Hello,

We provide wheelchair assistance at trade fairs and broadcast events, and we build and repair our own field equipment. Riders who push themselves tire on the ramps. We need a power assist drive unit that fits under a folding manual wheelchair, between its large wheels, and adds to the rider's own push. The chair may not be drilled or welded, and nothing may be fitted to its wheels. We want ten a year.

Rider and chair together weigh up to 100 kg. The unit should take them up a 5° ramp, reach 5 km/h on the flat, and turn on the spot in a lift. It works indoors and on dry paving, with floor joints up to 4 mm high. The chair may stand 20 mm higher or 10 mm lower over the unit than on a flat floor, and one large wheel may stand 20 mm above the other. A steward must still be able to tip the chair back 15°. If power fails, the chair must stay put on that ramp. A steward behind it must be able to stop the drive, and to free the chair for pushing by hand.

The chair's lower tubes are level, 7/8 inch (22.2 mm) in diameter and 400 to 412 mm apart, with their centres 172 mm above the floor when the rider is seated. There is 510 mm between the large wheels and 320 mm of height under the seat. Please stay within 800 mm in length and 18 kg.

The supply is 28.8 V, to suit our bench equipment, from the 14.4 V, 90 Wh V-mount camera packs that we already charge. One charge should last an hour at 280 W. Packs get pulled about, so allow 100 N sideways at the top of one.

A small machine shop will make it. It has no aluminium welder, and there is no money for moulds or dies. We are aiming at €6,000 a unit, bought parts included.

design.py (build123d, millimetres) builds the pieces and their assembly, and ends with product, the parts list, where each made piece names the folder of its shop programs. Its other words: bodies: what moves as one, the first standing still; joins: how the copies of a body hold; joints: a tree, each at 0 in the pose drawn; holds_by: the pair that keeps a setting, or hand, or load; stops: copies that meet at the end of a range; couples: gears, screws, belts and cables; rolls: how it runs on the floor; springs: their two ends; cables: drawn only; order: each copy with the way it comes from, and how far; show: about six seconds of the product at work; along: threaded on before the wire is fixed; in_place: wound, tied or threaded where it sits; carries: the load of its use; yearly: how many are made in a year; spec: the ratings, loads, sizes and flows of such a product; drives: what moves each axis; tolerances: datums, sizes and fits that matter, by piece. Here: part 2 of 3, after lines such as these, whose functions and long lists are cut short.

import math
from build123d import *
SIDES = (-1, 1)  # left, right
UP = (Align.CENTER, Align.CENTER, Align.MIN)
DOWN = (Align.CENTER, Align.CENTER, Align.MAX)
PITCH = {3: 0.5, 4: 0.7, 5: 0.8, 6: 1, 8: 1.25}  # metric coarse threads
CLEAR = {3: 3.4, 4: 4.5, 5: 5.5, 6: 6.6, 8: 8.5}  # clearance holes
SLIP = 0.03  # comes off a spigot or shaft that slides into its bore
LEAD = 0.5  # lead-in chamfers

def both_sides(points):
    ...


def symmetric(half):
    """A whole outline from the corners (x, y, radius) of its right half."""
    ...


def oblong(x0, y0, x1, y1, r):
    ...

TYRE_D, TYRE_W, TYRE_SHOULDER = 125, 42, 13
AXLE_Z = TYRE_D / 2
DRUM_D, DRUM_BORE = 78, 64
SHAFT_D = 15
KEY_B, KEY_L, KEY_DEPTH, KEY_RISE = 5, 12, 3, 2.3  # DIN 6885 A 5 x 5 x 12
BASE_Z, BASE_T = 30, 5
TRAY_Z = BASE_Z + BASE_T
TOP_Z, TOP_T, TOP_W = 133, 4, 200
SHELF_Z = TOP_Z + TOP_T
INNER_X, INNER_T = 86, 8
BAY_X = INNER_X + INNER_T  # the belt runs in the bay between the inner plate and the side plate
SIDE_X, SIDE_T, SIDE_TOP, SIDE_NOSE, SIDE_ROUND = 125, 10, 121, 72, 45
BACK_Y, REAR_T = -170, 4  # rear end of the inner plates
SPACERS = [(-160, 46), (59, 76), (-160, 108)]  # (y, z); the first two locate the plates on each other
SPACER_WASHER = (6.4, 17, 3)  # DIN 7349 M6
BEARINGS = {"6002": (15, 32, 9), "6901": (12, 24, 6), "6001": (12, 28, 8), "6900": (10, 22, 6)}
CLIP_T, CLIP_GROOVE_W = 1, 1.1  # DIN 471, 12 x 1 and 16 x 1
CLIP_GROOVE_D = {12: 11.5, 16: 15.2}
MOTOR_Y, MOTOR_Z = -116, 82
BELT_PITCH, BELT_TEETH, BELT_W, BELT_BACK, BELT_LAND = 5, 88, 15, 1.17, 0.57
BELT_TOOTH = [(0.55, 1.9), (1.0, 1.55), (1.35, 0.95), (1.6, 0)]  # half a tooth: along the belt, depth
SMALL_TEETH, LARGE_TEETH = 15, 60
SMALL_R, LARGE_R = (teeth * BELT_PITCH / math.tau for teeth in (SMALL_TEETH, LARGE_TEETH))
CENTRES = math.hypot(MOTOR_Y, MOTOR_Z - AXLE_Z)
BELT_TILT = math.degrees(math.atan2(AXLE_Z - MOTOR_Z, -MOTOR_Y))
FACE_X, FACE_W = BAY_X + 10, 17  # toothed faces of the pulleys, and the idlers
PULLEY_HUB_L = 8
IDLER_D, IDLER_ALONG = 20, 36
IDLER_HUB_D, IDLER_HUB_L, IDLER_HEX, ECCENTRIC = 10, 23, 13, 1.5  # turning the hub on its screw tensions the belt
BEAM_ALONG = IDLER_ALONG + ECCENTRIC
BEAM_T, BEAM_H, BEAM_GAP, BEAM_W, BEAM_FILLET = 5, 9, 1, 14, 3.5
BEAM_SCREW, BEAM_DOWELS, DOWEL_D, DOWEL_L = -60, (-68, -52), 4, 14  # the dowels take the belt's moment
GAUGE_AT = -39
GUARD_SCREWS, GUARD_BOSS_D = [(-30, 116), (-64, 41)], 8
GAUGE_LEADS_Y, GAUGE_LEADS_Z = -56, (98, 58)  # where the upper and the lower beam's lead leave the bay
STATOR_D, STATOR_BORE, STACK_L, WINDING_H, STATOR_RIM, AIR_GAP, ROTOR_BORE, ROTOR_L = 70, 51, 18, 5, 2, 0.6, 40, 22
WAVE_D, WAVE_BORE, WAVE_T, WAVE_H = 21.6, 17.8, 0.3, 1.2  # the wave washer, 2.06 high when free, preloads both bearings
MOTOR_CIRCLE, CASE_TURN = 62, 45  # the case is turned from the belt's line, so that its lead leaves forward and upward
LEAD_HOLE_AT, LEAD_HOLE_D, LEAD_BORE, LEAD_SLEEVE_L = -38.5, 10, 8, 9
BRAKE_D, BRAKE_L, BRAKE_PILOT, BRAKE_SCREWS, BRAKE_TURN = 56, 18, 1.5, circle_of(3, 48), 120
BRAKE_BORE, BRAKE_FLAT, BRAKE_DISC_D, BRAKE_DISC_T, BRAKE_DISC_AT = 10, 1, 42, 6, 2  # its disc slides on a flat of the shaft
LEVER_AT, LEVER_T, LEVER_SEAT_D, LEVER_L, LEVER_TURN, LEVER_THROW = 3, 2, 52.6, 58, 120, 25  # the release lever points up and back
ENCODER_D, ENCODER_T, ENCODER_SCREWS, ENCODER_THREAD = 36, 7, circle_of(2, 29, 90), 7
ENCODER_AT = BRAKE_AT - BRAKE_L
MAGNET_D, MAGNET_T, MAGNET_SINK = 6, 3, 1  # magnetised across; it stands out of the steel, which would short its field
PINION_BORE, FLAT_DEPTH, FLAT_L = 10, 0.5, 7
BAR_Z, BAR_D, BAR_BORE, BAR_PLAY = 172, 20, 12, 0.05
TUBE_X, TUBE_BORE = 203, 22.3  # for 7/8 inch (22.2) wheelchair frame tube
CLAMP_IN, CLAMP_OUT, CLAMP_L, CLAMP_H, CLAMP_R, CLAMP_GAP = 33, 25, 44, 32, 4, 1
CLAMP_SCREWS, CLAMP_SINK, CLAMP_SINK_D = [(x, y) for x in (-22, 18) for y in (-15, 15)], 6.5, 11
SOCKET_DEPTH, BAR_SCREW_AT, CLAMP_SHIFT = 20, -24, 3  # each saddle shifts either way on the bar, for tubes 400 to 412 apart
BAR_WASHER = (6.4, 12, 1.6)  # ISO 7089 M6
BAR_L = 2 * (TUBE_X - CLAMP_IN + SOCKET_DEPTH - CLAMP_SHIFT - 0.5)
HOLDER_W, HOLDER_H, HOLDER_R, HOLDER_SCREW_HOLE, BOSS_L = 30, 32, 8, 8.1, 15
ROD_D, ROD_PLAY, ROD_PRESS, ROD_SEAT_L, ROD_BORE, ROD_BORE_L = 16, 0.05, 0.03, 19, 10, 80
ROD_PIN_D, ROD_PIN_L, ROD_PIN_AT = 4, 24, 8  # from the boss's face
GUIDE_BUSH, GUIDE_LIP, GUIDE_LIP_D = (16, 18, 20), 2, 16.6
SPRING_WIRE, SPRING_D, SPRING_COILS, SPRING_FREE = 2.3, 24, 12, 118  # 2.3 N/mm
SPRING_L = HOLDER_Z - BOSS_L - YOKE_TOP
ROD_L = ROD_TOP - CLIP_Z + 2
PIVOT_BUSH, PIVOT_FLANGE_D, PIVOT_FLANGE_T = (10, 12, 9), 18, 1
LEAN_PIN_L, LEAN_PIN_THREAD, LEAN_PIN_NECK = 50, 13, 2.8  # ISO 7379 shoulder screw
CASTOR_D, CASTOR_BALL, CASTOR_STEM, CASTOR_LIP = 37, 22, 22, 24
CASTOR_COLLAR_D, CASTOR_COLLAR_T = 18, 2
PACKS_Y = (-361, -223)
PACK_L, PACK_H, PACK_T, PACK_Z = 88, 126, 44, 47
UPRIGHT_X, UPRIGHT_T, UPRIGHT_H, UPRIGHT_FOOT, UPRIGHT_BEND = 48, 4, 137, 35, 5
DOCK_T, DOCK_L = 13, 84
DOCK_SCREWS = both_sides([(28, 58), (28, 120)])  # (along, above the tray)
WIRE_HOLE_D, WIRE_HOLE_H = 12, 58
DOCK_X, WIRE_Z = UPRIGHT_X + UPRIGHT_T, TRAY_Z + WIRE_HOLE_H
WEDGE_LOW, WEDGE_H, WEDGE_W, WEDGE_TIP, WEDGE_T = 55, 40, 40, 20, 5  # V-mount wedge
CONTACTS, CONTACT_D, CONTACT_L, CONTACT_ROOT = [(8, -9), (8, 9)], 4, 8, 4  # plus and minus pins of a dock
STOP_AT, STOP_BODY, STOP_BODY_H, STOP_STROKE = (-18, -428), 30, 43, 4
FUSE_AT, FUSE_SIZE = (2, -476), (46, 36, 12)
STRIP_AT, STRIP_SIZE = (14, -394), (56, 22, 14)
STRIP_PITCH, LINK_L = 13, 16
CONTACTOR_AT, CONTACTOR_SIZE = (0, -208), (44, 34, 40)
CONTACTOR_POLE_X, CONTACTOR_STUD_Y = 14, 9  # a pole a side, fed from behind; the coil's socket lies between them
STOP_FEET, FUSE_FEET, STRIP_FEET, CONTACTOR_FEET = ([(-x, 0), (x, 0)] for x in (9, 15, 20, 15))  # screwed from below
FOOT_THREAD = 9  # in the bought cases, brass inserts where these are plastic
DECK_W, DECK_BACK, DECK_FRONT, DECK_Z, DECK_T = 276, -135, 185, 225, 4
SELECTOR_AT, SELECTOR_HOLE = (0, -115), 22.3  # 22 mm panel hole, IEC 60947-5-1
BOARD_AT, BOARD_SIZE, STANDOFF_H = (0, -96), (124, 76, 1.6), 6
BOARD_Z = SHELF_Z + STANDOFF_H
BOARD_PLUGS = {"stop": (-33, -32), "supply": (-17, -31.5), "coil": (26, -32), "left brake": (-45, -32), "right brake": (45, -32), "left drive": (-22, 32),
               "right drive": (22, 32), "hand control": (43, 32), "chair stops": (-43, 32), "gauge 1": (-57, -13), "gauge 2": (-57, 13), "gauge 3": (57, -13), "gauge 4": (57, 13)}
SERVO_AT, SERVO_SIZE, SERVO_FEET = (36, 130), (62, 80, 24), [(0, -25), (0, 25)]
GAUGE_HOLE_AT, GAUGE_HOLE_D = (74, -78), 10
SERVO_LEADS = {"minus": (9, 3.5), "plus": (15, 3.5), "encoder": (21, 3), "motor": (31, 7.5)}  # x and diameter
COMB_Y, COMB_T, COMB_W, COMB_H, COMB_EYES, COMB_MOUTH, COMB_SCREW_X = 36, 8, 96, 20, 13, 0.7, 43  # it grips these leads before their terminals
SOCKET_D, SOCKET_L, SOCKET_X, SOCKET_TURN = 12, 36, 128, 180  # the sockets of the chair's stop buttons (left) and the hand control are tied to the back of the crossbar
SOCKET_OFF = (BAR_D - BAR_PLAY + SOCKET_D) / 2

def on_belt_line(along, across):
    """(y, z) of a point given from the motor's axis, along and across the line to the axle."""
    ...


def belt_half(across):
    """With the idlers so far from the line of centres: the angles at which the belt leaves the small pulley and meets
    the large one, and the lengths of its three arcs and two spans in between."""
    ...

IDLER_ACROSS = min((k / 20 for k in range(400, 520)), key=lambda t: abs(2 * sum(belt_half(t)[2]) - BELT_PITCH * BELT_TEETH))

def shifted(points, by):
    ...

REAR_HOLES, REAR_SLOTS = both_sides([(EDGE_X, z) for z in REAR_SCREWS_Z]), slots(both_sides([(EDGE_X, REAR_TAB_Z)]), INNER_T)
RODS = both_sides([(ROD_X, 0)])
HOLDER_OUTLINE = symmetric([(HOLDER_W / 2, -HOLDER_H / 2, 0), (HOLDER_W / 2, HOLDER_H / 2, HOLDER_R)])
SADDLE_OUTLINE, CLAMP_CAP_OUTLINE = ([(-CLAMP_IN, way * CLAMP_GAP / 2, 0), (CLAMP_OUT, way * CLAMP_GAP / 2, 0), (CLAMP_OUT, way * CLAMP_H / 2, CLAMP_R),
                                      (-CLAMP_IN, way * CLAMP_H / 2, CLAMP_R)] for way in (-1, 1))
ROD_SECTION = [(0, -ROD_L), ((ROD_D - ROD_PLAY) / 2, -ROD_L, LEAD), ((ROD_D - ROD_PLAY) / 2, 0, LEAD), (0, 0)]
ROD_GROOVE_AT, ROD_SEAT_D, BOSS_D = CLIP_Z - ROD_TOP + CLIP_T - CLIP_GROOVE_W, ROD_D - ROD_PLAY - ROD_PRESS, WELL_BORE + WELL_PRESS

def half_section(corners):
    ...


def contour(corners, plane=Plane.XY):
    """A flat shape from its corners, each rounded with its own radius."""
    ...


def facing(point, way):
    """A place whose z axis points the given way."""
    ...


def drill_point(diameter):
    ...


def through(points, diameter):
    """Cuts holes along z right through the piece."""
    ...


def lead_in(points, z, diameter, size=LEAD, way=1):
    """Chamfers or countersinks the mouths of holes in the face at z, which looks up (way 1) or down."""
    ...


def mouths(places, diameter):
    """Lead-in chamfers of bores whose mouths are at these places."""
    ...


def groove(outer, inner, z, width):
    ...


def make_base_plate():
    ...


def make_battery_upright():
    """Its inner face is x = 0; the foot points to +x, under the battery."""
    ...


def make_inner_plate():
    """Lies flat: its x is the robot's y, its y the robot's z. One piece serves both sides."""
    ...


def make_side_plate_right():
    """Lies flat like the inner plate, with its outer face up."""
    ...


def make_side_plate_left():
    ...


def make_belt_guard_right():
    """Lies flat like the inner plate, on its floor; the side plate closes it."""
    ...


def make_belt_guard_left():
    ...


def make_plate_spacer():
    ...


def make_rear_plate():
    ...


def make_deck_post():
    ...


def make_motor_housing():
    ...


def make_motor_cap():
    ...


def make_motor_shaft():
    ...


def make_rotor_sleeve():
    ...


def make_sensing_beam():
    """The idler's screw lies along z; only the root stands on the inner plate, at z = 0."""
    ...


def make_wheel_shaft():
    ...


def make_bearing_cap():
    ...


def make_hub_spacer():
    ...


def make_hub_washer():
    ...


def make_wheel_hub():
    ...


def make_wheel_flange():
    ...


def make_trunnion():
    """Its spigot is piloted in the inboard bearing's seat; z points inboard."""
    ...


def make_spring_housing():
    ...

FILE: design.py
def make_guide_rod():
    with BuildPart() as rod:
        revolve(half_section(ROD_SECTION), Axis.Z)
        groove(ROD_D, CLIP_GROOVE_D[ROD_D], ROD_GROOVE_AT, CLIP_GROOVE_W)
        with Locations(facing((0, 0, ROD_BORE_L - ROD_L), (0, 0, -1))):
            Cylinder(ROD_BORE / 2, ROD_BORE_L, align=UP, mode=Mode.SUBTRACT)  # lightens the end that bends least
            Cone(0, ROD_BORE / 2, drill_point(ROD_BORE), align=DOWN, mode=Mode.SUBTRACT)
        with Locations((0, 0, ROD_PIN_AT - ROD_SEAT_L)):
            Cylinder((ROD_PIN_D + SLIP) / 2, 2 * ROD_D, rotation=(90, 0, 0), mode=Mode.SUBTRACT)
    return rod.part


def make_preload_spring():
    with BuildPart() as spring:
        Cylinder(SPRING_D / 2, SPRING_L, align=UP)
        through([(0, 0)], SPRING_D - 2 * SPRING_WIRE)
    return spring.part


def make_bar_holder():
    """The crossbar's axis is x."""
    foot = -HOLDER_H / 2 - BOSS_L
    with BuildPart() as holder:
        extrude(contour(HOLDER_OUTLINE, Plane.YZ), amount=HOLDER_W / 2, both=True)
        with Locations((0, 0, foot)):
            Cylinder(BOSS_D / 2, BOSS_L, align=UP)
            Cylinder(ROD_SEAT_D / 2, ROD_SEAT_L, align=UP, mode=Mode.SUBTRACT)
        Cylinder(2.5, -foot, align=DOWN, mode=Mode.SUBTRACT)  # vents the rod's seat
        Cylinder(BAR_D / 2, HOLDER_W, rotation=(0, 90, 0), mode=Mode.SUBTRACT)
        mouths([facing((side * HOLDER_W / 2, 0, 0), (side, 0, 0)) for side in SIDES], BAR_D)
        lead_in([(0, 0)], foot, ROD_SEAT_D, way=-1)
        Cylinder(HOLDER_SCREW_HOLE / 2, HOLDER_W, rotation=(90, 0, 0), mode=Mode.SUBTRACT)
        with Locations((0, 0, foot + ROD_PIN_AT)):
            Cylinder((ROD_PIN_D - SLIP) / 2, HOLDER_W, rotation=(90, 0, 0), mode=Mode.SUBTRACT)
    return holder.part


def make_crossbar():
    with BuildPart() as bar:
        with BuildSketch(Plane.YZ):
            Circle((BAR_D - BAR_PLAY) / 2)
            Circle(BAR_BORE / 2, mode=Mode.SUBTRACT)
        extrude(amount=BAR_L / 2, both=True)
        chamfer(bar.edges().filter_by(lambda edge: edge.geom_type == GeomType.CIRCLE and edge.radius > BAR_BORE / 2 + 1), LEAD)
        with Locations(*RODS):
            Cylinder(4, 2 * BAR_D, rotation=(90, 0, 0), mode=Mode.SUBTRACT)  # M8
        through(both_sides([(TUBE_X + BAR_SCREW_AT, 0)]), 6)  # M6
    return bar.part


def clamp_half(outline):
    """The chair's tube lies along y; the crossbar comes in from -x."""
    extrude(contour(outline, Plane.XZ), amount=CLAMP_L / 2, both=True)
    Cylinder(TUBE_BORE / 2, CLAMP_L, rotation=(90, 0, 0), mode=Mode.SUBTRACT)
    with Locations(facing((-CLAMP_IN, 0, 0), (-1, 0, 0))):
        Cylinder(BAR_D / 2, SOCKET_DEPTH, align=DOWN, mode=Mode.SUBTRACT)


def make_frame_clamp():
    """The saddle."""
    with BuildPart() as clamp:
        clamp_half(SADDLE_OUTLINE)
        through(CLAMP_SCREWS, 6)  # M6
        with BuildSketch():
            with Locations((BAR_SCREW_AT, 0)):
                SlotCenterToCenter(2 * CLAMP_SHIFT, CLEAR[6])
        extrude(amount=-CLAMP_H, mode=Mode.SUBTRACT)
    return clamp.part


def make_clamp_cap():
    with BuildPart() as cap:
        clamp_half(CLAMP_CAP_OUTLINE)
        with Locations(*[(x, y, CLAMP_H / 2) for x, y in CLAMP_SCREWS]):
            CounterBoreHole(CLEAR[6] / 2, CLAMP_SINK_D / 2, CLAMP_SINK)
    return cap.part


# ---- Bought: standard parts

def hex_socket(z, across, depth):
    with BuildSketch(Plane.XY.offset(z)) as hexagon:
        RegularPolygon(across / 2, 6, major_radius=False)
    extrude(hexagon.sketch, amount=-depth, mode=Mode.SUBTRACT)


def make_cap_screw(d, length):
    head, key = {3: (5.5, 2.5), 4: (7, 3), 5: (8.5, 4), 6: (10, 5)}[d]
    with BuildPart() as screw:
        revolve(half_section([(0, -length), (d / 2, -length, 0.1 * d), (d / 2, 0), (head / 2, 0), (head / 2, d, 0.1 * d), (0, d)]), Axis.Z)
        hex_socket(d, key, 0.55 * d)
    return screw.part


def make_button_screw(d, length):
    head, high, key = {4: (7.6, 2.2, 2.5), 5: (9.5, 2.75, 3), 6: (10.5, 3.3, 4), 8: (14, 4.4, 5)}[d]
    with BuildPart() as screw:
        revolve(half_section([(0, -length), (d / 2, -length, 0.1 * d), (d / 2, 0), (head / 2, 0), (head / 2, 0.15 * high), (0.44 * head, 0.45 * high),
                              (0.34 * head, 0.8 * high), (0.22 * head, high), (0, high)]), Axis.Z)
        hex_socket(high, key, 0.6 * high)
    return screw.part


def make_countersunk_screw(d, length):
    head, key = 2.24 * d, {4: 2.5, 5: 3, 6: 4}[d]
    with BuildPart() as screw:
        revolve(half_section([(0, -length), (d / 2, -length, 0.1 * d), (d / 2, (d - head) / 2), (head / 2, 0), (0, 0)]), Axis.Z)
        hex_socket(0, key, 0.4 * d)
    return screw.part


def make_set_screw(d, length):
    with BuildPart() as screw:
        revolve(half_section([(0, -length), (d / 2, -length, 0.12 * d), (d / 2, 0), (0, 0)]), Axis.Z)
        hex_socket(0, d / 2, 0.4 * length)
    return screw.part


def make_tapping_screw():
    with BuildPart() as screw:
        revolve(half_section([(0, -16), (0.35, -16), (1.75, -13.2), (1.75, 0), (3.3, 0), (3.3, 1.7), (2.25, 2.9), (0, 2.9)]), Axis.Z)
        hex_socket(2.9, 2.5, 1.5)
    return screw.part


def make_lock_nut(d):
    across, high, overall = {5: (8, 4.7, 6.2), 8: (13, 6.8, 9.2)}[d]
    with BuildPart() as nut:
        revolve(half_section([(d / 2, 0), (0.58 * across, 0, 0.08 * across), (0.58 * across, high, 0.08 * across), (d / 2, high)]), Axis.Z)
        with BuildSketch():
            RegularPolygon(across / 2, 6, major_radius=False)
        extrude(amount=high, mode=Mode.INTERSECT)
        revolve(half_section([(d / 2, high), (0.47 * across, high), (0.4 * across, overall), (d / 2, overall)]), Axis.Z)
    return nut.part


def make_dome_nut():
    """M4."""
    with BuildPart() as nut:
        revolve(half_section([(0, 0), (4.05, 0, 0.5), (4.05, 3.2, 0.5), (0, 3.2)]), Axis.Z)
        with BuildSketch():
            RegularPolygon(3.5, 6, major_radius=False)
        extrude(amount=3.2, mode=Mode.INTERSECT)
        revolve(contour([(0, 3.2, 0), (3.3, 3.2, 0), (3.3, 8, 3.2), (0, 8, 0)], Plane.XZ), Axis.Z)
        Cylinder(2, 4.8, align=UP, mode=Mode.SUBTRACT)
    return nut.part


def make_shoulder_screw():
    """The shoulder ends on z = 0."""
    shoulder, top = (PIVOT_BUSH[0] - SLIP) / 2, LEAN_PIN_L + 7
    with BuildPart() as screw:
        revolve(half_section([(0, -LEAN_PIN_THREAD), (4, -LEAN_PIN_THREAD, 0.75), (4, -LEAN_PIN_NECK), (3.1, -LEAN_PIN_NECK), (3.1, 0), (shoulder, 0, 0.3),
                              (shoulder, LEAN_PIN_L), (8, LEAN_PIN_L), (8, top, 0.6), (0, top)]), Axis.Z)
        hex_socket(top, 5, 4.2)
    return screw.part


def make_dowel(d, length):
    with BuildPart() as dowel:
        Cylinder(d / 2, length, align=UP)
        chamfer(dowel.edges().filter_by(GeomType.CIRCLE), 0.1 * d)
    return dowel.part


def make_ring(bore, outside, width, edge=0):
    """A washer or a bush."""
    corners = [(bore / 2, 0), (outside / 2, 0), (outside / 2, width), (bore / 2, width)]
    with BuildPart() as ring:
        revolve(half_section([(*corner, edge) for corner in corners] if edge else corners), Axis.Z)
    return ring.part


def make_bearing(name):
    bore, outside, width = BEARINGS[name]
    between, edge, ball = (bore + 0.32 * (outside - bore)) / 2, 0.3, (outside - bore) / 4
    race = [(between, 0, edge), (between, (width - ball) / 2), (between - ball / 4, width / 2), (between, (width + ball) / 2), (between, width, edge)]
    rings = []
    for diameter in (bore, outside):
        with BuildPart() as ring:
            revolve(half_section([(diameter / 2, 0, edge), *race, (diameter / 2, width, edge)]), Axis.Z)
        rings.append(ring.part)
    return rings


def make_pivot_bush():
    """Its flange stands on z = 0."""
    bore, outside, length = PIVOT_BUSH
    with BuildPart() as bush:
        revolve(half_section([(bore / 2, PIVOT_FLANGE_T - length), (outside / 2, PIVOT_FLANGE_T - length, 0.3), (outside / 2, 0), (PIVOT_FLANGE_D / 2, 0),
                              (PIVOT_FLANGE_D / 2, PIVOT_FLANGE_T), (bore / 2, PIVOT_FLANGE_T, 0.5)]), Axis.Z)
    return bush.part


def make_wave_washer():
    def wave(radius):
        swing = (WAVE_H - WAVE_T) / 2
        return Edge.make_spline([(radius * math.cos(a), radius * math.sin(a), swing * (1 + math.cos(3 * a))) for a in (math.radians(10 * k) for k in range(36))], periodic=True)

    with BuildPart() as washer:
        extrude(Face.make_surface_from_curves(wave(WAVE_BORE / 2), wave(WAVE_D / 2)), amount=WAVE_T, dir=(0, 0, 1))
    return washer.part


def make_circlip(shaft):
    inner = CLIP_GROOVE_D[shaft] / 2
    back, lug, gap = {12: (1.8, 3.3, 2.6), 16: (2.2, 3.7, 3.3)}[shaft]
    across = gap / 2 + 1.6
    with BuildPart() as clip:
        with BuildSketch():
            with Locations((0, 0.2 * back)):
                Circle(inner + 0.8 * back)
            with Locations(*both_sides([(across, -0.6 * inner)])):
                Rectangle(3.2, inner + lug, align=(Align.CENTER, Align.MAX))
            Circle(inner + lug, mode=Mode.INTERSECT)
            Circle(inner, mode=Mode.SUBTRACT)
            Rectangle(gap, 3 * inner, align=(Align.CENTER, Align.MAX), mode=Mode.SUBTRACT)
            with Locations(*both_sides([(across, -math.sqrt((inner + lug / 2) ** 2 - across ** 2))])):
                Circle(0.85, mode=Mode.SUBTRACT)
        extrude(amount=CLIP_T)
    return clip.part


def make_key():
    with BuildPart() as key:
        with BuildSketch():
            SlotOverall(KEY_L, KEY_B)
        extrude(amount=KEY_B)
        chamfer(key.edges().group_by(Axis.Z)[0] + key.edges().group_by(Axis.Z)[-1], 0.3)
    return key.part


STANDOFF_AF, STANDOFF_STUD, STANDOFF_DEPTH, STANDOFF_RELIEF = 5.5, 6, 4.5, 1.5 * PITCH[3]


def make_standoff():
    with BuildPart() as standoff:
        Cylinder(0.59 * STANDOFF_AF, STANDOFF_H, align=UP)
        chamfer(standoff.edges().filter_by(GeomType.CIRCLE), 0.08 * STANDOFF_AF)
        with BuildSketch():
            RegularPolygon(STANDOFF_AF / 2, 6, major_radius=False, rotation=30)
        extrude(amount=STANDOFF_H, mode=Mode.INTERSECT)
        with Locations((0, 0, STANDOFF_H)):
            Cylinder(1.5, STANDOFF_DEPTH, align=DOWN, mode=Mode.SUBTRACT)
        Cylinder(1.5 - 0.65 * PITCH[3], STANDOFF_RELIEF, align=DOWN)
        with Locations((0, 0, -STANDOFF_RELIEF)):
            Cylinder(1.5, STANDOFF_STUD - STANDOFF_RELIEF, align=DOWN)
        chamfer(standoff.edges().group_by(Axis.Z)[0], 0.6 * PITCH[3])
    return standoff.part


def make_grommet(hole, bore, panel):
    """The panel reaches down from z = 0."""
    lip, outside = 1.5, hole + 3
    with BuildPart() as grommet:
        with Locations((0, 0, lip / 2), (0, 0, -panel - lip / 2)):
            Cylinder(outside / 2, lip)
        fillet(grommet.edges(), 0.4 * lip)
        Cylinder(hole / 2, panel, align=DOWN)
        through([(0, 0)], bore)
        fillet(grommet.edges().filter_by(GeomType.CIRCLE).filter_by(lambda edge: abs(edge.radius - bore / 2) < 0.01), 0.2 * lip)
    return grommet.part


def make_magnet():
    with BuildPart() as magnet:
        Cylinder(MAGNET_D / 2, MAGNET_T, align=UP)
    return magnet.part


# ---- Bought: drive parts

def make_motor_stator():
    with BuildPart() as stack:
        Cylinder(STATOR_D / 2, STACK_L, align=DOWN)
        through([(0, 0)], STATOR_BORE)
        with PolarLocations(STATOR_BORE / 2, 18):
            Box(2.4, 1.2, STACK_L, align=DOWN, mode=Mode.SUBTRACT)
    return stack.part


def make_motor_windings():
    outer, inner = STATOR_D / 2 - STATOR_RIM, STATOR_BORE / 2 + 1.3
    with BuildPart() as windings:
        for low in (0, -STACK_L - WINDING_H):
            revolve(half_section([(inner, low, 1), (outer, low, 1), (outer, low + WINDING_H, 1), (inner, low + WINDING_H, 1)]), Axis.Z)
        with Locations((0, 0, WINDING_H), (0, 0, -STACK_L - WINDING_H)):
            with PolarLocations((outer + inner) / 2, 18):
                Box(outer - inner + 2, 1, 1.5 * WINDING_H, mode=Mode.SUBTRACT)
    return windings.part


def make_motor_hall_board():
    with BuildPart() as board:
        with BuildSketch(Plane.XY.offset(-STACK_L - WINDING_H)):
            Circle(STATOR_D / 2 - 3)
            Circle(STATOR_BORE / 2 + 0.4, mode=Mode.SUBTRACT)
            Rectangle(STATOR_D, STATOR_D, align=(Align.MAX, Align.CENTER), mode=Mode.SUBTRACT)
        extrude(amount=-1.2)
        with Locations((STATOR_D / 2 - 6, 0, -STACK_L - WINDING_H - 1.2)):
            Box(5, 12, 2, align=DOWN)  # where the phase and sensor leads leave
    return board.part


def make_motor_rotor():
    outer = STATOR_BORE / 2 - AIR_GAP
    with BuildPart() as rotor:
        revolve(half_section([(ROTOR_BORE / 2, -ROTOR_L, 0.3), (outer, -ROTOR_L), (outer, 0), (ROTOR_BORE / 2, 0, 0.3)]), Axis.Z)
        with PolarLocations(outer, 20):
            Box(5, 0.5, ROTOR_L, align=DOWN, mode=Mode.SUBTRACT)
    return rotor.part


def make_brake_body():
    """Its flange lies on z = 0."""
    with BuildPart() as body:
        revolve(half_section([(BRAKE_BORE / 2 + 1, -BRAKE_L), (BRAKE_D / 2, -BRAKE_L, LEAD), (BRAKE_D / 2, 0, 0.3), (BRAKE_BORE / 2 + 1, 0)]), Axis.Z)
        with Locations((0, 0, -BRAKE_DISC_AT)):
            Cylinder(BRAKE_DISC_D / 2 + 0.5, BRAKE_DISC_T + 0.2, align=DOWN, mode=Mode.SUBTRACT)
        groove(BRAKE_D, LEVER_SEAT_D, -LEVER_AT - LEVER_T - 0.1, LEVER_T + 0.2)
        with Locations(facing((BRAKE_D / 2, 0, 5 - BRAKE_L), (1, 0, 0))):
            Cylinder(3, 4)  # where its lead leaves
        through(BRAKE_SCREWS, CLEAR[3])
        with Locations(*[(x, y, -BRAKE_L) for x, y in ENCODER_SCREWS]):
            Cylinder(1.5, ENCODER_THREAD, align=UP, mode=Mode.SUBTRACT)
    return body.part


def make_brake_disc():
    with BuildPart() as disc:
        with BuildSketch() as bore:
            Circle(BRAKE_BORE / 2)
            split(bisect_by=Plane.YZ.offset(BRAKE_BORE / 2 - BRAKE_FLAT + SLIP), keep=Keep.BOTTOM)
        Cylinder(BRAKE_DISC_D / 2, BRAKE_DISC_T, align=DOWN)
        extrude(bore.sketch, amount=-BRAKE_DISC_T, mode=Mode.SUBTRACT)
    return disc.part


def make_brake_lever():
    """A cam ring round the brake, with its handle along x."""
    with BuildPart() as lever:
        with BuildSketch():
            Circle(BRAKE_D / 2 + 1)
            with Locations((LEVER_L / 2, 0)):
                SlotCenterToCenter(LEVER_L, 10)
            Circle(LEVER_SEAT_D / 2 + 0.05, mode=Mode.SUBTRACT)
        extrude(amount=-LEVER_T)
        with Locations((LEVER_L, 0, -LEVER_T / 2)):
            Cylinder(5, 12)
    return lever.part


def make_motor_encoder():
    with BuildPart() as encoder:
        Cylinder(ENCODER_D / 2, ENCODER_T, align=DOWN)
        chamfer(encoder.edges().group_by(Axis.Z)[0], 0.5)
        Cylinder(7, MAGNET_T + 1, align=DOWN, mode=Mode.SUBTRACT)
        with Locations((-ENCODER_D / 2, 0, -ENCODER_T / 2)):
            Box(8, 12, 5)  # socket
        through(ENCODER_SCREWS, CLEAR[3])
    return encoder.part


def toothed_face(teeth, start):
    """HTD 5M grooves round a disc, the first at that angle."""
    radius = teeth * BELT_PITCH / math.tau - BELT_LAND
    with BuildSketch() as gap:
        Polygon((0.3, 1.7), (-2.16, 1.52), (-2.16, -1.52), (0.3, -1.7), align=None)
        fillet(gap.vertices().sort_by(Axis.X)[:2], 1.48)
    with BuildSketch() as face:
        Circle(radius)
        with PolarLocations(radius, teeth, start):
            add(gap.sketch, mode=Mode.SUBTRACT)
    return face.sketch


SMALL_HUB_D, LARGE_HUB_D = 21, 36


def make_motor_pulley():
    """The toothed face begins at z = 0."""
    with BuildPart() as pulley:
        extrude(toothed_face(SMALL_TEETH, 180), amount=FACE_W)
        with Locations((0, 0, -1), (0, 0, FACE_W)):
            Cylinder(14, 1, align=UP)
        with Locations((0, 0, -1)):
            Cylinder(SMALL_HUB_D / 2, PULLEY_HUB_L, align=DOWN)
        through([(0, 0)], PINION_BORE)
        lead_in([(0, 0)], -1 - PULLEY_HUB_L, PINION_BORE, way=-1)
        with Locations(facing((0, 0, -1 - PULLEY_HUB_L / 2), (1, 0, 0))):
            Cylinder(2, SMALL_HUB_D, align=UP, mode=Mode.SUBTRACT)
    return pulley.part


def make_wheel_pulley():
    with BuildPart() as pulley:
        extrude(toothed_face(LARGE_TEETH, 0), amount=FACE_W)
        for low in (0, FACE_W - 6.5):
            revolve(half_section([(14, low), (41, low), (41, low + 6.5), (14, low + 6.5)]), Axis.Z, mode=Mode.SUBTRACT)  # leaves a web
        Cylinder(LARGE_HUB_D / 2, PULLEY_HUB_L, align=DOWN)
        through([(0, 0)], SHAFT_D)
        lead_in([(0, 0)], FACE_W, SHAFT_D)
        Box(SHAFT_D / 2 + KEY_RISE, KEY_B, 3 * FACE_W, align=(Align.MIN, Align.CENTER, Align.CENTER), mode=Mode.SUBTRACT)
        with Locations(facing((0, 0, -PULLEY_HUB_L / 2), (-1, 0, 0))):
            Cylinder(2, LARGE_HUB_D, align=UP, mode=Mode.SUBTRACT)
    return pulley.part


def belt_point(s, h):
    """The point s along the belt's upper half from behind the motor pulley, and h outside the pitch line."""
    leave, meet, lengths = belt_half(IDLER_ACROSS)
    starts = [sum(lengths[:k]) for k in range(5)]
    idler = IDLER_D / 2 + BELT_BACK
    if s < starts[2]:
        centre, radius, angle, run = (0, 0), SMALL_R + h, max(math.pi - s / SMALL_R, leave), max(s - starts[1], 0)
    elif s < starts[4]:
        centre, radius, angle, run = (IDLER_ALONG, IDLER_ACROSS), h - idler, min(leave + (s - starts[2]) / idler, meet), max(s - starts[3], 0)
    else:
        centre, radius, angle, run = (CENTRES, 0), LARGE_R + h, meet - (s - starts[4]) / LARGE_R, 0
    return centre[0] + radius * math.cos(angle) + run * math.sin(angle), centre[1] + radius * math.sin(angle) - run * math.cos(angle)


def make_timing_belt():
    """The motor's axis is z, the axle lies along +x."""
    lengths = belt_half(IDLER_ACROSS)[2]
    pitch = 2 * sum(lengths) / BELT_TEETH
    tooth = [(-u, depth) for u, depth in reversed(BELT_TOOTH)] + BELT_TOOTH
    spots = [(k * pitch + u, depth) for k in range(BELT_TEETH // 2 + 1) for u, depth in tooth]
    inside = [belt_point(s, -BELT_LAND - depth) for s, depth in spots if 0 < s < sum(lengths)]
    with BuildPart() as belt:
        with BuildSketch():
            with BuildLine():
                for k, length in enumerate(lengths):
                    points = [belt_point(sum(lengths[:k]) + share * length, BELT_BACK) for share in (0, 0.5, 1)]
                    Line(points[0], points[2]) if k % 2 else ThreePointArc(*points)
                mirror(about=Plane.XZ)
            make_face()
            Polygon(*[(x, -y) for x, y in inside], *reversed(inside), align=None, mode=Mode.SUBTRACT)
        extrude(amount=BELT_W)
    return belt.part


def make_idler_hub():
    """The roller's axis is z."""
    with BuildPart() as hub:
        Cylinder(IDLER_HUB_D / 2 + 1, 0.6, align=UP)
        Cylinder(IDLER_HUB_D / 2, IDLER_HUB_L, align=UP)
        with BuildSketch(Plane.XY.offset(IDLER_HUB_L)):
            RegularPolygon(IDLER_HEX / 2, 6, major_radius=False)
        extrude(amount=FACE_W + 1.4 - IDLER_HUB_L)
        through([(ECCENTRIC, 0)], 5.2)
    return hub.part


def make_strain_gauge():
    with BuildPart() as gauge:
        Box(9, 5, 0.3, align=UP)
    return gauge.part


def make_tyre():
    inner = DRUM_D / 2 - 0.2
    with BuildPart() as tyre:
        revolve(contour([(inner, 0, 1), (TYRE_D / 2, 0, TYRE_SHOULDER), (TYRE_D / 2, TYRE_W, TYRE_SHOULDER), (inner, TYRE_W, 1)], Plane.XZ), Axis.Z)
    return tyre.part


def make_castor_housing():
    """Seats under the tray at z = 0."""
    with BuildPart() as housing:
        revolve(contour([(0, -CASTOR_LIP, 0), (CASTOR_D / 2 - 1, -CASTOR_LIP, 6), (CASTOR_D / 2, 0, 1), (0, 0, 0)], Plane.XZ), Axis.Z)
        with Locations((0, 0, CASTOR_BALL / 2 - BASE_Z)):
            Sphere(CASTOR_BALL / 2 + 0.1, mode=Mode.SUBTRACT)
        Cylinder(CASTOR_COLLAR_D / 2, CASTOR_COLLAR_T, align=DOWN, mode=Mode.SUBTRACT)
    return housing.part


def make_castor_stem():
    with BuildPart() as stem:
        revolve(half_section([(0, -CASTOR_COLLAR_T), (CASTOR_COLLAR_D / 2, -CASTOR_COLLAR_T), (CASTOR_COLLAR_D / 2, 0), (4, 0), (4, CASTOR_STEM, 0.8), (0, CASTOR_STEM)]), Axis.Z)
    return stem.part


def make_castor_ball():
    with BuildPart() as ball:
        Sphere(CASTOR_BALL / 2)
    return ball.part


# ---- Bought: electrical parts

def wedge(grow, low=WEDGE_LOW, high=WEDGE_LOW + WEDGE_H):
    """The V of the battery mount, seen along x."""
    half = [WEDGE_TIP / 2 + (WEDGE_W - WEDGE_TIP) / 2 * (z - WEDGE_LOW) / WEDGE_H + grow for z in (low, high)]
    return [(-half[0], low, 0), (half[0], low, 0), (half[1], high, 0), (-half[1], high, 0)]

def make_battery():
    """Its back lies on x = 0, its foot on z = 0."""
    with BuildPart() as pack:
        Box(PACK_T, PACK_L, PACK_H, align=(Align.MIN, Align.CENTER, Align.MIN))
        chamfer(pack.faces().sort_by(Axis.X)[-1].edges(), 4)
        fillet([edge for edge in pack.edges() if abs(edge.center().Y) > PACK_L / 2 - 4 and abs(edge.center().Z - PACK_H / 2) > PACK_H / 2 - 4], 2.5)
        with BuildSketch(Plane.YZ.offset(PACK_T / 2)) as seam:
            with Locations((0, PACK_H / 2)):
                Rectangle(PACK_L + 2, PACK_H + 2)
                RectangleRounded(PACK_L - 1, PACK_H - 1, 2, mode=Mode.SUBTRACT)
        extrude(seam.sketch, amount=0.6, mode=Mode.SUBTRACT)  # where the shells of the case meet
        with Locations((PACK_T, 0, PACK_H / 2 - 6)):
            Box(0.8, PACK_L - 22, PACK_H - 38, mode=Mode.SUBTRACT)  # label panel
        with BuildSketch(Plane.YZ.offset(PACK_T)) as button:
            with Locations((0, PACK_H - 14)):
                SlotOverall(30, 7)
                SlotOverall(27, 4, mode=Mode.SUBTRACT)
        extrude(button.sketch, amount=-1, mode=Mode.SUBTRACT)  # round the button of the charge lamps
        with Locations(*[(14, way * PACK_L / 2, z) for way in SIDES for z in (9, 15, 21)]):
            Box(7, 1, 3.5, mode=Mode.SUBTRACT)  # charge lamps
        with Locations(*CONTACTS):
            Cylinder(CONTACT_D / 2, CONTACT_L + 1, align=UP, mode=Mode.SUBTRACT)
        extrude(contour(wedge(-3), Plane.YZ), amount=-WEDGE_T / 2)
        extrude(contour(wedge(0), Plane.YZ.offset(-WEDGE_T / 2)), amount=-WEDGE_T / 2)
    return pack.part


DOCK_THREADS = [(y, TRAY_Z + z - PACK_Z) for y, z in DOCK_SCREWS]


def make_battery_dock():
    """The battery's back lies on x = 0; the battery slides down into the V and on to the contact block."""
    top, latch = PACK_H - 2, WEDGE_LOW + WEDGE_H + 0.1
    with BuildPart() as dock:
        extrude(contour(oblong(-DOCK_L / 2, 0, DOCK_L / 2, top, 3), Plane.YZ), amount=-DOCK_T)
        for grow, start in ((-2.9, 0), (0.1, -WEDGE_T / 2 + 0.1)):
            extrude(contour(wedge(grow, high=top), Plane.YZ.offset(start)), amount=-WEDGE_T - 0.1 - start, mode=Mode.SUBTRACT)
        extrude(contour([(-WEDGE_T - 0.1, latch, 0), (0.5 - WEDGE_T, latch, 0), (-WEDGE_T - 0.1, latch + 5, 0)], Plane.XZ), amount=5, both=True)  # latch
        with Locations((-DOCK_T + 2, 0, 0)):
            Box(DOCK_T + 12, 28, 6, align=(Align.MIN, Align.CENTER, Align.MAX))  # contact block
        with Locations(*CONTACTS):
            Cylinder(CONTACT_D / 2, CONTACT_ROOT, align=DOWN, mode=Mode.SUBTRACT)
        with Locations(facing((-DOCK_T, 0, WIRE_Z - PACK_Z), (-1, 0, 0))):
            Cylinder(WIRE_HOLE_D / 2 + 3, 3, align=DOWN, mode=Mode.SUBTRACT)  # where its leads leave
        with Locations(*[facing((-DOCK_T, y, z), (-1, 0, 0)) for y, z in DOCK_THREADS]):
            Cylinder(2, FOOT_THREAD, align=DOWN, mode=Mode.SUBTRACT)
    return dock.part


def make_dock_contact():
    with BuildPart() as pin:
        revolve(half_section([(0, -CONTACT_ROOT), (CONTACT_D / 2, -CONTACT_ROOT), (CONTACT_D / 2, CONTACT_L, 0.8), (0, CONTACT_L)]), Axis.Z)
    return pin.part


def threaded_feet(points):
    with Locations(*points):
        Cylinder(2, FOOT_THREAD, align=UP, mode=Mode.SUBTRACT)


def make_stop_body():
    with BuildPart() as body:
        with BuildSketch():
            RectangleRounded(STOP_BODY, STOP_BODY, 4)
        extrude(amount=STOP_BODY_H - 17)
        Cylinder(STOP_BODY / 2, STOP_BODY_H, align=UP)
        with Locations((0, 0, STOP_BODY_H)):
            Cylinder(13.6, STOP_STROKE + 4, align=DOWN, mode=Mode.SUBTRACT)
        threaded_feet(STOP_FEET)
    return body.part


def make_stop_head():
    """z = 0 is the rim of the body."""
    with BuildPart() as head:
        revolve(contour([(0, -4, 0), (13.5, -4, 0), (13.5, 9, 0), (18.5, 10, 1), (18.5, 16, 2.5), (0, 17.5, 0)], Plane.XZ), Axis.Z)
    return head.part


def make_fuse_holder():
    with BuildPart() as holder:
        with BuildSketch():
            RectangleRounded(*FUSE_SIZE[:2], 8)
        extrude(amount=FUSE_SIZE[2])
        fillet(holder.edges().group_by(Axis.Z)[-1], 3)
        with Locations((0, 0, FUSE_SIZE[2])):
            Box(FUSE_SIZE[0], 0.6, 1, mode=Mode.SUBTRACT)  # between the lids of the two fuses
        threaded_feet(FUSE_FEET)
    return holder.part


def make_terminal_block():
    with BuildPart() as block:
        Box(*STRIP_SIZE, align=UP)
        with Locations((0, 0, STRIP_SIZE[2])):
            with GridLocations(STRIP_PITCH, STRIP_SIZE[1] / 2, 4, 2):
                Cylinder(3, 2.5, align=DOWN, mode=Mode.SUBTRACT)  # terminal screws
            with GridLocations(STRIP_PITCH, 0, 3, 1):
                Box(1.5, STRIP_SIZE[1], 3, align=UP)  # barriers
        threaded_feet(STRIP_FEET)
    return block.part


def make_contactor():
    with BuildPart() as contactor:
        Box(*CONTACTOR_SIZE, align=UP)
        fillet(contactor.edges().filter_by(Axis.Z), 3)
        with Locations((0, 0, CONTACTOR_SIZE[2])):
            with GridLocations(2 * CONTACTOR_POLE_X, 2 * CONTACTOR_STUD_Y, 2, 2):
                Cylinder(4.5, 5, align=UP)
            Box(8, 12, 5, align=UP)
        threaded_feet(CONTACTOR_FEET)
    return contactor.part


def make_servo_drive():
    with BuildPart() as drive:
        Box(*SERVO_SIZE, align=UP)
        fillet(drive.edges().filter_by(Axis.Z), 3)
        with Locations((0, 10, SERVO_SIZE[2])):
            with GridLocations(7, 0, 7, 1):
                Box(3, 48, 4, align=DOWN, mode=Mode.SUBTRACT)  # cooling slots
        with Locations((0, -SERVO_SIZE[1] / 2, 4)):
            Box(SERVO_SIZE[0] - 4, 6, 12, align=UP)  # terminal row
        threaded_feet(SERVO_FEET)
    return drive.part


PLUG_L, INLINE_L, INLINE_CORE = 22, 32, 22


def make_battery_plug():
    """A mated pair, along z."""
    with BuildPart() as plug:
        Box(13, 8, PLUG_L)
        with Locations((0, 0, 3)):
            Box(15, 10, 11)
        with Locations((0, 6, 0)):
            Box(4, 2.4, 10)  # latch
    return plug.part


def make_isolator_link():
    """A socket and the plug that bridges its two poles, along z."""
    with BuildPart() as link:
        extrude(contour([(-8, -6, 1), (8, -6, 3), (8, 6, 3), (-8, 6, 1)]), amount=LINK_L)
        with Locations((0, -6, 0.75 * LINK_L), (0, 6, 0.75 * LINK_L)):
            with GridLocations(3, 0, 4, 1):
                Box(1.2, 1, 0.4 * LINK_L, mode=Mode.SUBTRACT)  # grip
    return link.part


def make_inline_fuse():
    with BuildPart() as holder:
        revolve(half_section([(0, -INLINE_L / 2), (2.5, -INLINE_L / 2), (5, -INLINE_CORE / 2), (5, INLINE_CORE / 2), (2.5, INLINE_L / 2), (0, INLINE_L / 2)]), Axis.Z)
        groove(10, 9, -0.3, 0.6)
    return holder.part


def make_control_socket():
    """Along z; its lead enters at the upper end."""
    with BuildPart() as socket:
        revolve(half_section([(0, 8 - SOCKET_L / 2), (4.2, 8 - SOCKET_L / 2), (4.2, -SOCKET_L / 2), (SOCKET_D / 2, -SOCKET_L / 2, LEAD), (SOCKET_D / 2, SOCKET_L / 2 - 8),
                              (3, SOCKET_L / 2), (0, SOCKET_L / 2)]), Axis.Z)
    return socket.part


def make_cable_tie():
    """Drawn tight round the crossbar, whose axis is z, and the socket, which lies toward x."""
    with BuildSketch() as bundle:
        Circle((BAR_D - BAR_PLAY) / 2)
        with Locations((SOCKET_OFF, 0)):
            Circle(SOCKET_D / 2)
        tilt = math.acos(((BAR_D - BAR_PLAY) - SOCKET_D) / 2 / SOCKET_OFF)
        flank = [(x + d / 2 * math.cos(tilt), d / 2 * math.sin(tilt)) for x, d in ((0, BAR_D - BAR_PLAY), (SOCKET_OFF, SOCKET_D))]
        Polygon(*[(x, -y) for x, y in flank], *reversed(flank), align=None)
    with BuildPart() as tie:
        with BuildSketch():
            add(bundle.sketch)
            offset(amount=1.2)
            add(bundle.sketch, mode=Mode.SUBTRACT)
        extrude(amount=1.8, both=True)
        with Locations((SOCKET_OFF + SOCKET_D / 2, 0, 0)):
            Box(4.6, 6.4, 6.2, align=(Align.MIN, Align.CENTER, Align.CENTER))
    return tie.part


def make_selector_bezel():
    """z = 0 is the top of the deck."""
    with BuildPart() as bezel:
        revolve(half_section([(0, -18), (11, -18), (11, 0), (15, 0), (15, 11, 1.5), (12, 11), (12, 7), (0, 7)]), Axis.Z)
    return bezel.part


def make_selector_knob():
    with BuildPart() as knob:
        revolve(contour([(0, 7, 0), (11.8, 7, 0), (11.8, 11.2, 0), (13.5, 11.2, 0), (12, 19, 3), (0, 20, 0)], Plane.XZ), Axis.Z)
        extrude(contour([(-5.5, 18, 0), (5.5, 18, 0), (4, 32, 2), (-4, 32, 2)], Plane.XZ), amount=10, both=True)
    return knob.part


SELECTOR_LATCH = symmetric([(9.5, -36, 0), (9.5, -32, 0), (10, -32, 0), (9.5, -30, 0)])  # the cover clips into the contact block


def make_selector_contacts():
    with BuildPart() as contacts:
        with Locations((0, 0, -18)):
            Box(44, 28, 18, align=DOWN)
        fillet(contacts.edges().filter_by(Axis.Y), 4)
        extrude(contour(SELECTOR_LATCH, Plane.XZ), amount=8, both=True, mode=Mode.SUBTRACT)
    return contacts.part


def make_selector_cover():
    with BuildPart() as cover:
        with Locations((0, 0, -36)):
            Box(30, 24, 15, align=DOWN)
        extrude(contour(SELECTOR_LATCH, Plane.XZ), amount=8, both=True)
        with Locations((0, 0, -30)):
            Box(16.6, 16, 10, align=DOWN, mode=Mode.SUBTRACT)
    return cover.part


# ---- Places

def axial(side, x, y=0, z=AXLE_Z, turn=0):
    """A place on an axis across the robot: z points outboard, x forward, tilted up by turn."""
    a = math.radians(turn)
    return Location(Plane((side * x, y, z), x_dir=(0, math.cos(a), math.sin(a)), z_dir=(side, 0, 0)))


def on_motor(side, along=0, turn=BELT_TILT):
    return axial(side, INNER_X + along, MOTOR_Y, MOTOR_Z, turn)


def on_case(side, along=0):
    return on_motor(side, along, BELT_TILT + CASE_TURN)


def on_brake(side, along):
    return on_motor(side, along, BELT_TILT + CASE_TURN + BRAKE_TURN)


def on_trunnion(side):
    return axial(side, INNER_X, turn=-90) * FLIP


def on_axle(side, x):
    return axial(side, x, turn=BELT_TILT)


def on_idlers(x, along=IDLER_ALONG):
    """Left upper, left lower, right upper, right lower."""
    return [axial(side, x, *on_belt_line(along, way * IDLER_ACROSS), BELT_TILT) for side in SIDES for way in (1, -1)]


def on_packs(x, z):
    """Left rear, left front, right rear, right front."""
    return [Pos(side * x, y, z) * Rot(0, 0, 90 - 90 * side) for side in SIDES for y in PACKS_Y]


def on_clamps():
    return [Pos(side * TUBE_X, 0, BAR_Z) * Rot(0, 0, 90 - 90 * side) for side in SIDES]


def on_bar(side):
    return axial(side, SOCKET_X, 0, BAR_Z, SOCKET_TURN)


def on_socket(side):
    return on_bar(side) * Pos(SOCKET_OFF, 0, 0)


def standing(x):
    return Location(Plane.YZ.offset(x))


def from_above(points, z):
    return [Pos(x, y, z) for x, y in points]


def from_below(points, z):
    return [Pos(x, y, z) * Rot(180, 0, 0) for x, y in points]


FLIP = Rot(180, 0, 0)


# ---- Wiring

def cable(d, finish, corners):
    """A cable that runs from corner to corner, in bends of at least three diameters' radius."""
    corners = [Vector(corner) for corner in corners]
    ways = [(b - a).normalized() for a, b in zip(corners, corners[1:])]
    needs = [0] + [math.tan(math.radians(a.get_angle(b)) / 2) for a, b in zip(ways, ways[1:])] + [0]
    room = [(b - a).length / (p + q + 1e-9) for a, b, p, q in zip(corners, corners[1:], needs, needs[1:])]
    points = [(corners[0], ways[0])]
    for k in range(1, len(corners) - 1):
        reach = needs[k] * min(0.96 * room[k - 1], 0.96 * room[k], 8 * d)
        points += [(corners[k] - ways[k - 1] * reach, ways[k - 1]), (corners[k] + ways[k] * reach, ways[k])]
    points.append((corners[-1], ways[-1]))
    return {"d": d, "finish": finish, "through": [["chassis", [round(v, 2) for v in p], [round(v, 3) for v in way]] for p, way in points]}


RED, BLACK, GREY = "red plastic", "black plastic", "grey plastic"
POWER_D, PIN_OFF = 3.5, 2.2  # single cores of 2.5 mm2; a pack's plus lies so far above the middle of its plug, and its minus below
LEFT_MIDDLE, PACKS_MINUS, LOADS_MINUS, RIGHT_MIDDLE = (STRIP_AT[0] + STRIP_PITCH * (k - 1.5) for k in range(4))  # x of the terminal block's poles
STRIP_FRONT, STRIP_BACK, STRIP_Z = STRIP_AT[1] + STRIP_SIZE[1] / 2, STRIP_AT[1] - STRIP_SIZE[1] / 2, TRAY_Z + 8
FUSE_Z, STUD_Z, SWITCH_Z = TRAY_Z + 6, TRAY_Z + CONTACTOR_SIZE[2] + 5, DECK_Z + DECK_T - 27
LINK_AT = (STRIP_AT[0], -419, STRIP_Z + 2)
RISER_Y, SERVO_FACE, SERVO_Z = (55, 71), SERVO_AT[1] - SERVO_SIZE[1] / 2 - 3, SHELF_Z + 10

# What hangs in the leads: its middle, and the way that it points. The packs' plugs are left rear, left front, right rear, right front.
PLUGS = [((-28, -365, 86), (7, -2, -4)), ((-18, -348, 48), (3, -9, -1)), ((16, -381, 78), (-3, -8, -4)), ((20, -347, 53), (2, -9, -1))]
INLINE_FUSE = ((-2, -351, 95), (1, 6, 3))


def hanging(middle, way):
    """Its z points along the lead, and its x upward."""
    way = Vector(way).normalized()
    return Plane(middle, x_dir=Vector(0, 0, 1) - way * way.Z, z_dir=way)


def leaving(place, length, reach, aside=0):
    """The first two corners of a lead that leaves a hanging part forward, or with a negative length backward."""
    plane = hanging(*place)
    return [plane.origin + plane.x_dir * aside + plane.z_dir * (length / 2 + math.copysign(run, length)) for run in (0, reach)]


def to_pole(x, reach):
    """The last two corners of a lead that comes into the front of the terminal block."""
    return [(x, STRIP_FRONT + reach, STRIP_Z), (x, STRIP_FRONT, STRIP_Z)]


def to_screw(x, row, high):
    """The same from above, on to a screw of its front (1) or rear row."""
    return [(x, STRIP_AT[1] + row * STRIP_SIZE[1] / 4, z) for z in (high, TRAY_Z + STRIP_SIZE[2] - 2.5)]


def to_fuse(side, end, reach):
    """The same for the left or the right string's fuse, which is fed at its left end (-1)."""
    return [(FUSE_AT[0] + end * (FUSE_SIZE[0] / 2 + run), FUSE_AT[1] - 7 * side, FUSE_Z) for run in (reach, 0)]


def to_stud(side, row, high):
    return [(CONTACTOR_AT[0] + side * CONTACTOR_POLE_X, CONTACTOR_AT[1] + row * CONTACTOR_STUD_Y, z) for z in (high, STUD_Z)]


def to_board(plug, high, aside=0):
    x, y = shifted([BOARD_PLUGS[plug]], BOARD_AT)[0]
    return [(x + aside, y, high), (x + aside, y, BOARD_Z + BOARD_SIZE[2])]


def servo_lead(name, side, finish, corners):
    """A lead that goes on from these corners between the guide rods and through the comb, and rises to a drive's terminals."""
    (x, d), z = SERVO_LEADS[name], TOP_Z - COMB_EYES
    return cable(d, finish, corners + [(side * x, y, high) for y, high in ((-10, z), (RISER_Y[0], z), (RISER_Y[1], SERVO_Z), (SERVO_FACE, SERVO_Z))])


def pack_cables():
    """Both cores of each pack, from its dock to its plug, and from there to the terminal block or the fuse."""
    to_plugs = [[], [(-29, -242, 84), (-27, -304, 57)], [], [(18, -262, 79), (16, -296, 66)]]
    onward = [([(-1, -381, 67), *to_screw(PACKS_MINUS, 1, 56)], [*to_screw(LEFT_MIDDLE, -1, 62)]),
              ([*to_pole(LEFT_MIDDLE, 3)], [(-34, -403, 51), (-41, -442, 47), *to_fuse(-1, -1, 9)]),
              ([*to_screw(PACKS_MINUS, -1, 53)], [(20, -405, 64), *to_screw(RIGHT_MIDDLE, -1, 53)]),
              ([*to_pole(RIGHT_MIDDLE, 7)], [(-3, -385, 59), (-37, -406, 64), (-40, -442, 52), *to_fuse(1, -1, 19)])]
    cables = []
    for side, y, out, corners, plug, ends in zip((-1, -1, 1, 1), 2 * PACKS_Y, (53, 27, 29, 26), to_plugs, PLUGS, onward):
        for pin, finish, end in zip((-PIN_OFF, PIN_OFF), (BLACK, RED), ends):
            pair = [(side * (DOCK_X + 3), y, WIRE_Z), (side * out, y, WIRE_Z), *corners]
            cables += [cable(POWER_D, finish, [Vector(corner) + (0, 0, pin) for corner in pair] + leaving(plug, -PLUG_L, 4 + 6 * len(corners), pin)[::-1]),
                       cable(POWER_D, finish, leaving(plug, PLUG_L, 9, pin) + end)]
    return cables


def tray_cables():
    x, y = SELECTOR_AT
    return [
        *[cable(POWER_D, BLACK, [(pole, STRIP_BACK, LINK_AT[2]), (pole, *LINK_AT[1:])]) for pole in (PACKS_MINUS + 2, LOADS_MINUS - 2)],  # the isolator link
        cable(POWER_D, RED, [*to_fuse(-1, 1, 14)[::-1], (47, -419, 52), (29, -330, 70), (12, -268, 84), *to_stud(-1, -1, 100)]),  # fuses to the contactor
        cable(POWER_D, RED, [*to_fuse(1, 1, 28)[::-1], (40, -436, 54), (41, -406, 65), (43, -327, 91), (23, -254, 100), *to_stud(1, -1, 99)]),
        cable(POWER_D, RED, [*[(FUSE_AT[0] + 12, FUSE_AT[1] + FUSE_SIZE[1] / 2 + run, FUSE_Z) for run in (0, 6)], (7, -424, 64), (-4, -375, 83),
                             *leaving(INLINE_FUSE, -INLINE_CORE, 7)[::-1]]),  # the left fuse's output to the control fuse
        cable(3, RED, [*leaving(INLINE_FUSE, INLINE_CORE, 16), (12, -228, 148), (23, -193, 166), (37, -140, 196), (34, y, SWITCH_Z), (x + 22, y, SWITCH_Z)]),  # on to the main switch
        cable(3, RED, [(x - 22, y, SWITCH_Z), (-33, y, SWITCH_Z), (-74, -99, 191), *to_board("supply", 162, 2.5)]),  # main switch to the board
        cable(3, BLACK, [*to_screw(LOADS_MINUS, 1, 55)[::-1], (16, -320, 85), (6, -262, 111), (-8, -184, 148), *to_board("supply", 158, -2.5)]),  # the board's return
        cable(4, RED, [*[(STOP_AT[0], STOP_AT[1] - STOP_BODY / 2 - run, 56) for run in (0, 14)], (-43, -461, 70), (-43, -400, 75), (-31, -303, 86), (-29, -255, 114),
                       (-31, -198, 152), (-33, -159, 175), *to_board("stop", 179)]),  # twin lead of the stop button
        cable(3, BLACK, [(*CONTACTOR_AT, STUD_Z), (*CONTACTOR_AT, 116), (24, -163, 168), *to_board("coil", 172)]),  # twin lead of the contactor's coil
        servo_lead("minus", -1, BLACK, [*to_pole(LOADS_MINUS - 2.2, 2)[::-1], (0, -321, 38), (-19, -252, 40), (-33, -199, 41), (-21, -169, 50), (3, -106, 68), (-1, -38, 109)]),
        servo_lead("minus", 1, BLACK, [*to_pole(LOADS_MINUS + 2.2, 4)[::-1], (25, -329, 40), (29, -264, 42), (28, -197, 52), (14, -157, 57), (4, -97, 59), (12, -41, 105)])]


def top_cables():
    """The commands of both drives, which arch over the crossbar's highest place, and the leads of the two sockets, whose free loops follow the crossbar."""
    top, leads = SHELF_Z + SERVO_SIZE[2], []
    for side, plug, finish in zip(SIDES, ("chair stops", "hand control"), (RED, BLACK)):
        x, y, z = on_socket(side).position
        lead = cable(4, finish, [*to_board(plug, 184)[::-1], (side * 104, -96, 184)])
        lead["through"].append(["hitch", [x + side * SOCKET_L / 2, y, z], [-side, 0, 0]])
        leads.append(lead)
    return [*leads, cable(4, RED, [(-10, 96, top), (-10, 96, 183), (-8, 44, 218), (-18, -14, 218), *to_board("left drive", 212)]),
            cable(4, BLACK, [(22, 96, top), (22, 96, 217), *to_board("right drive", 217)])]


def drive_cables(side):
    def at(place, x):
        return (place * Pos(x, 0, 0)).position

    def mirrored(*corners):
        return [(side * x, y, z) for x, y, z in corners]

    lead, socket, coil = on_case(side, LEAD_HOLE_AT), on_brake(side, ENCODER_AT - ENCODER_T / 2), on_brake(side, ENCODER_AT + 5)
    x, (hole_x, hole_y) = BAY_X + (BEAM_H + BEAM_GAP) / 2, GAUGE_HOLE_AT
    cables = [
        servo_lead("plus", side, RED, to_stud(side, 1, 93)[::-1] + mirrored((13, -166, 98), (11, -128, 104))),  # contactor to the drive
        servo_lead("motor", side, BLACK, [at(lead, STATOR_D / 2 - 3.5), at(lead, 68)] + mirrored((36, -30, 122))),  # three phases of 1.5 mm2, Hall sensors
        servo_lead("encoder", side, GREY, [at(socket, -ENCODER_D / 2 - 4), at(socket, -29)] + mirrored((18, -37, 105))),
        cable(3, GREY, [at(coil, BRAKE_D / 2 + 2), at(coil, 36), *mirrored((19, -165, 168)), *to_board("left brake" if side < 0 else "right brake", 166)])]  # twin lead
    bays = ([(x, -70, 112), (x, GAUGE_LEADS_Y, GAUGE_LEADS_Z[0]), (85, GAUGE_LEADS_Y, GAUGE_LEADS_Z[0]), (76, -77, 117)],
            [(x, -78, 41), (x, GAUGE_LEADS_Y, GAUGE_LEADS_Z[1]), (80, GAUGE_LEADS_Y, GAUGE_LEADS_Z[1]), (74, -72, 99)])
    for way, corners, plug in zip((1, -1), bays, ("gauge 1", "gauge 2") if side < 0 else ("gauge 3", "gauge 4")):
        along, across = BEAM_ALONG + GAUGE_AT + 3, IDLER_ACROSS + BEAM_T / 2 + 0.3
        beam = [(x, *on_belt_line(along + run, way * (across + rise))) for run, rise in ((0, 0), (12, 8))]
        grommet = [(hole_x, hole_y - 1.5 * way, z) for z in (TOP_Z - 10, 162)]
        cables.append(cable(2, GREY, mirrored(*beam, *corners, *grommet) + to_board(plug, 162)))  # a beam's half bridge
    return cables


if __name__ == "__main__":
    m3x5, m3x10, m3x12, m3x25 = (make_cap_screw(3, length) for length in (5, 10, 12, 25))
    m4x12, m4x16, m5x16, m5x30 = make_cap_screw(4, 12), make_cap_screw(4, 16), make_cap_screw(5, 16), make_cap_screw(5, 30)
    m6x16, m6x20, m6x25 = (make_cap_screw(6, length) for length in (16, 20, 25))
    button4, button5, button6, button8 = make_button_screw(4, 12), make_button_screw(5, 16), make_button_screw(6, 25), make_button_screw(8, 30)
    sunk4, sunk6, tapping, dome_nut = make_countersunk_screw(4, 12), make_countersunk_screw(6, 16), make_tapping_screw(), make_dome_nut()
    dowel, rod_pin, axle_clip, rod_clip = make_dowel(DOWEL_D, DOWEL_L), make_dowel(ROD_PIN_D, ROD_PIN_L), make_circlip(12), make_circlip(ROD_D)
    set4, nut8, nut5, washer6, washer4 = make_set_screw(4, 6), make_lock_nut(8), make_lock_nut(5), make_ring(*SPACER_WASHER), make_ring(4.3, 9, 0.8)
    outer_bearing, inner_bearing, front_bearing, rear_bearing = (make_bearing(name) for name in ("6002", "6901", "6001", "6900"))
    inner_plate, spacer, upright, post = make_inner_plate(), make_plate_spacer(), make_battery_upright(), make_deck_post()
    housing, end_cap, motor_shaft, sleeve = make_motor_housing(), make_motor_cap(), make_motor_shaft(), make_rotor_sleeve()
    stator, windings, hall_board, rotor = make_motor_stator(), make_motor_windings(), make_motor_hall_board(), make_motor_rotor()
    encoder, magnet, motor_pulley, wheel_pulley, belt = make_motor_encoder(), make_magnet(), make_motor_pulley(), make_wheel_pulley(), make_timing_belt()
    brake, brake_disc, brake_lever, wave_washer = make_brake_body(), make_brake_disc(), make_brake_lever(), make_wave_washer()
    beam, gauge, idler_hub, roller = make_sensing_beam(), make_strain_gauge(), make_idler_hub(), make_ring(IDLER_HUB_D + 0.06, IDLER_D, FACE_W, 0.3)
    wheel_shaft, key, bearing_cap, hub_spacer = make_wheel_shaft(), make_key(), make_bearing_cap(), make_hub_spacer()
    hub, hub_washer, flange, tyre = make_wheel_hub(), make_hub_washer(), make_wheel_flange(), make_tyre()
    trunnion, well, rod, spring, holder = make_trunnion(), make_spring_housing(), make_guide_rod(), make_preload_spring(), make_bar_holder()
    saddle, clamp_cap, guide_bush, pivot_bush, bar_washer = make_frame_clamp(), make_clamp_cap(), make_ring(*GUIDE_BUSH, 0.3), make_pivot_bush(), make_ring(*BAR_WASHER)
    castor, stem, ball, pack, dock = make_castor_housing(), make_castor_stem(), make_castor_ball(), make_battery(), make_battery_dock()
    servo, standoff, plug, contact = make_servo_drive(), make_standoff(), make_battery_plug(), make_dock_contact()
    upright_grommet, top_grommet = make_grommet(WIRE_HOLE_D, 9, UPRIGHT_T), make_grommet(GAUGE_HOLE_D, 7, TOP_T)
    lead_sleeve = make_ring(LEAD_BORE, LEAD_HOLE_D, LEAD_SLEEVE_L)
    control_socket, cable_tie = make_control_socket(), make_cable_tie()
    selector = Pos(*SELECTOR_AT, DECK_Z + DECK_T)

    assembly = Compound(children=[
        Pos(0, 0, BASE_Z) * make_base_plate(),  # Base plate-1
        *[standing(x) * inner_plate for x in (-BAY_X, INNER_X)],  # Inner plate
        standing(-SIDE_X) * make_side_plate_left(),  # Side plate left-1
        standing(SIDE_X) * make_side_plate_right(),  # Side plate right-1
        standing(-BAY_X) * make_belt_guard_left(),  # Belt guard left-1
        standing(BAY_X) * make_belt_guard_right(),  # Belt guard right-1
        *[axial(s, INNER_X, *p) * FLIP * tapping for s in SIDES for p in GUARD_SCREWS],  # Guard screw
        *[axial(s, BAY_X, *p) * spacer for s in SIDES for p in SPACERS],  # Plate spacer
        *[axial(s, SIDE_X + SIDE_T, *p) * sunk6 for s in SIDES for p in SPACERS],  # Side plate screw
        *[axial(s, INNER_X, *p) * FLIP * washer6 for s in SIDES for p in SPACERS],  # Spacer washer
        *[axial(s, INNER_X - SPACER_WASHER[2], *p) * FLIP * m6x20 for s in SIDES for p in SPACERS],  # Spacer screw
        Location(Plane.XZ.offset(-BACK_Y)) * make_rear_plate(),  # Rear plate-1
        *[facing((x, BACK_Y - REAR_T, z), (0, -1, 0)) * sunk4 for x, z in REAR_HOLES],  # Rear plate screw
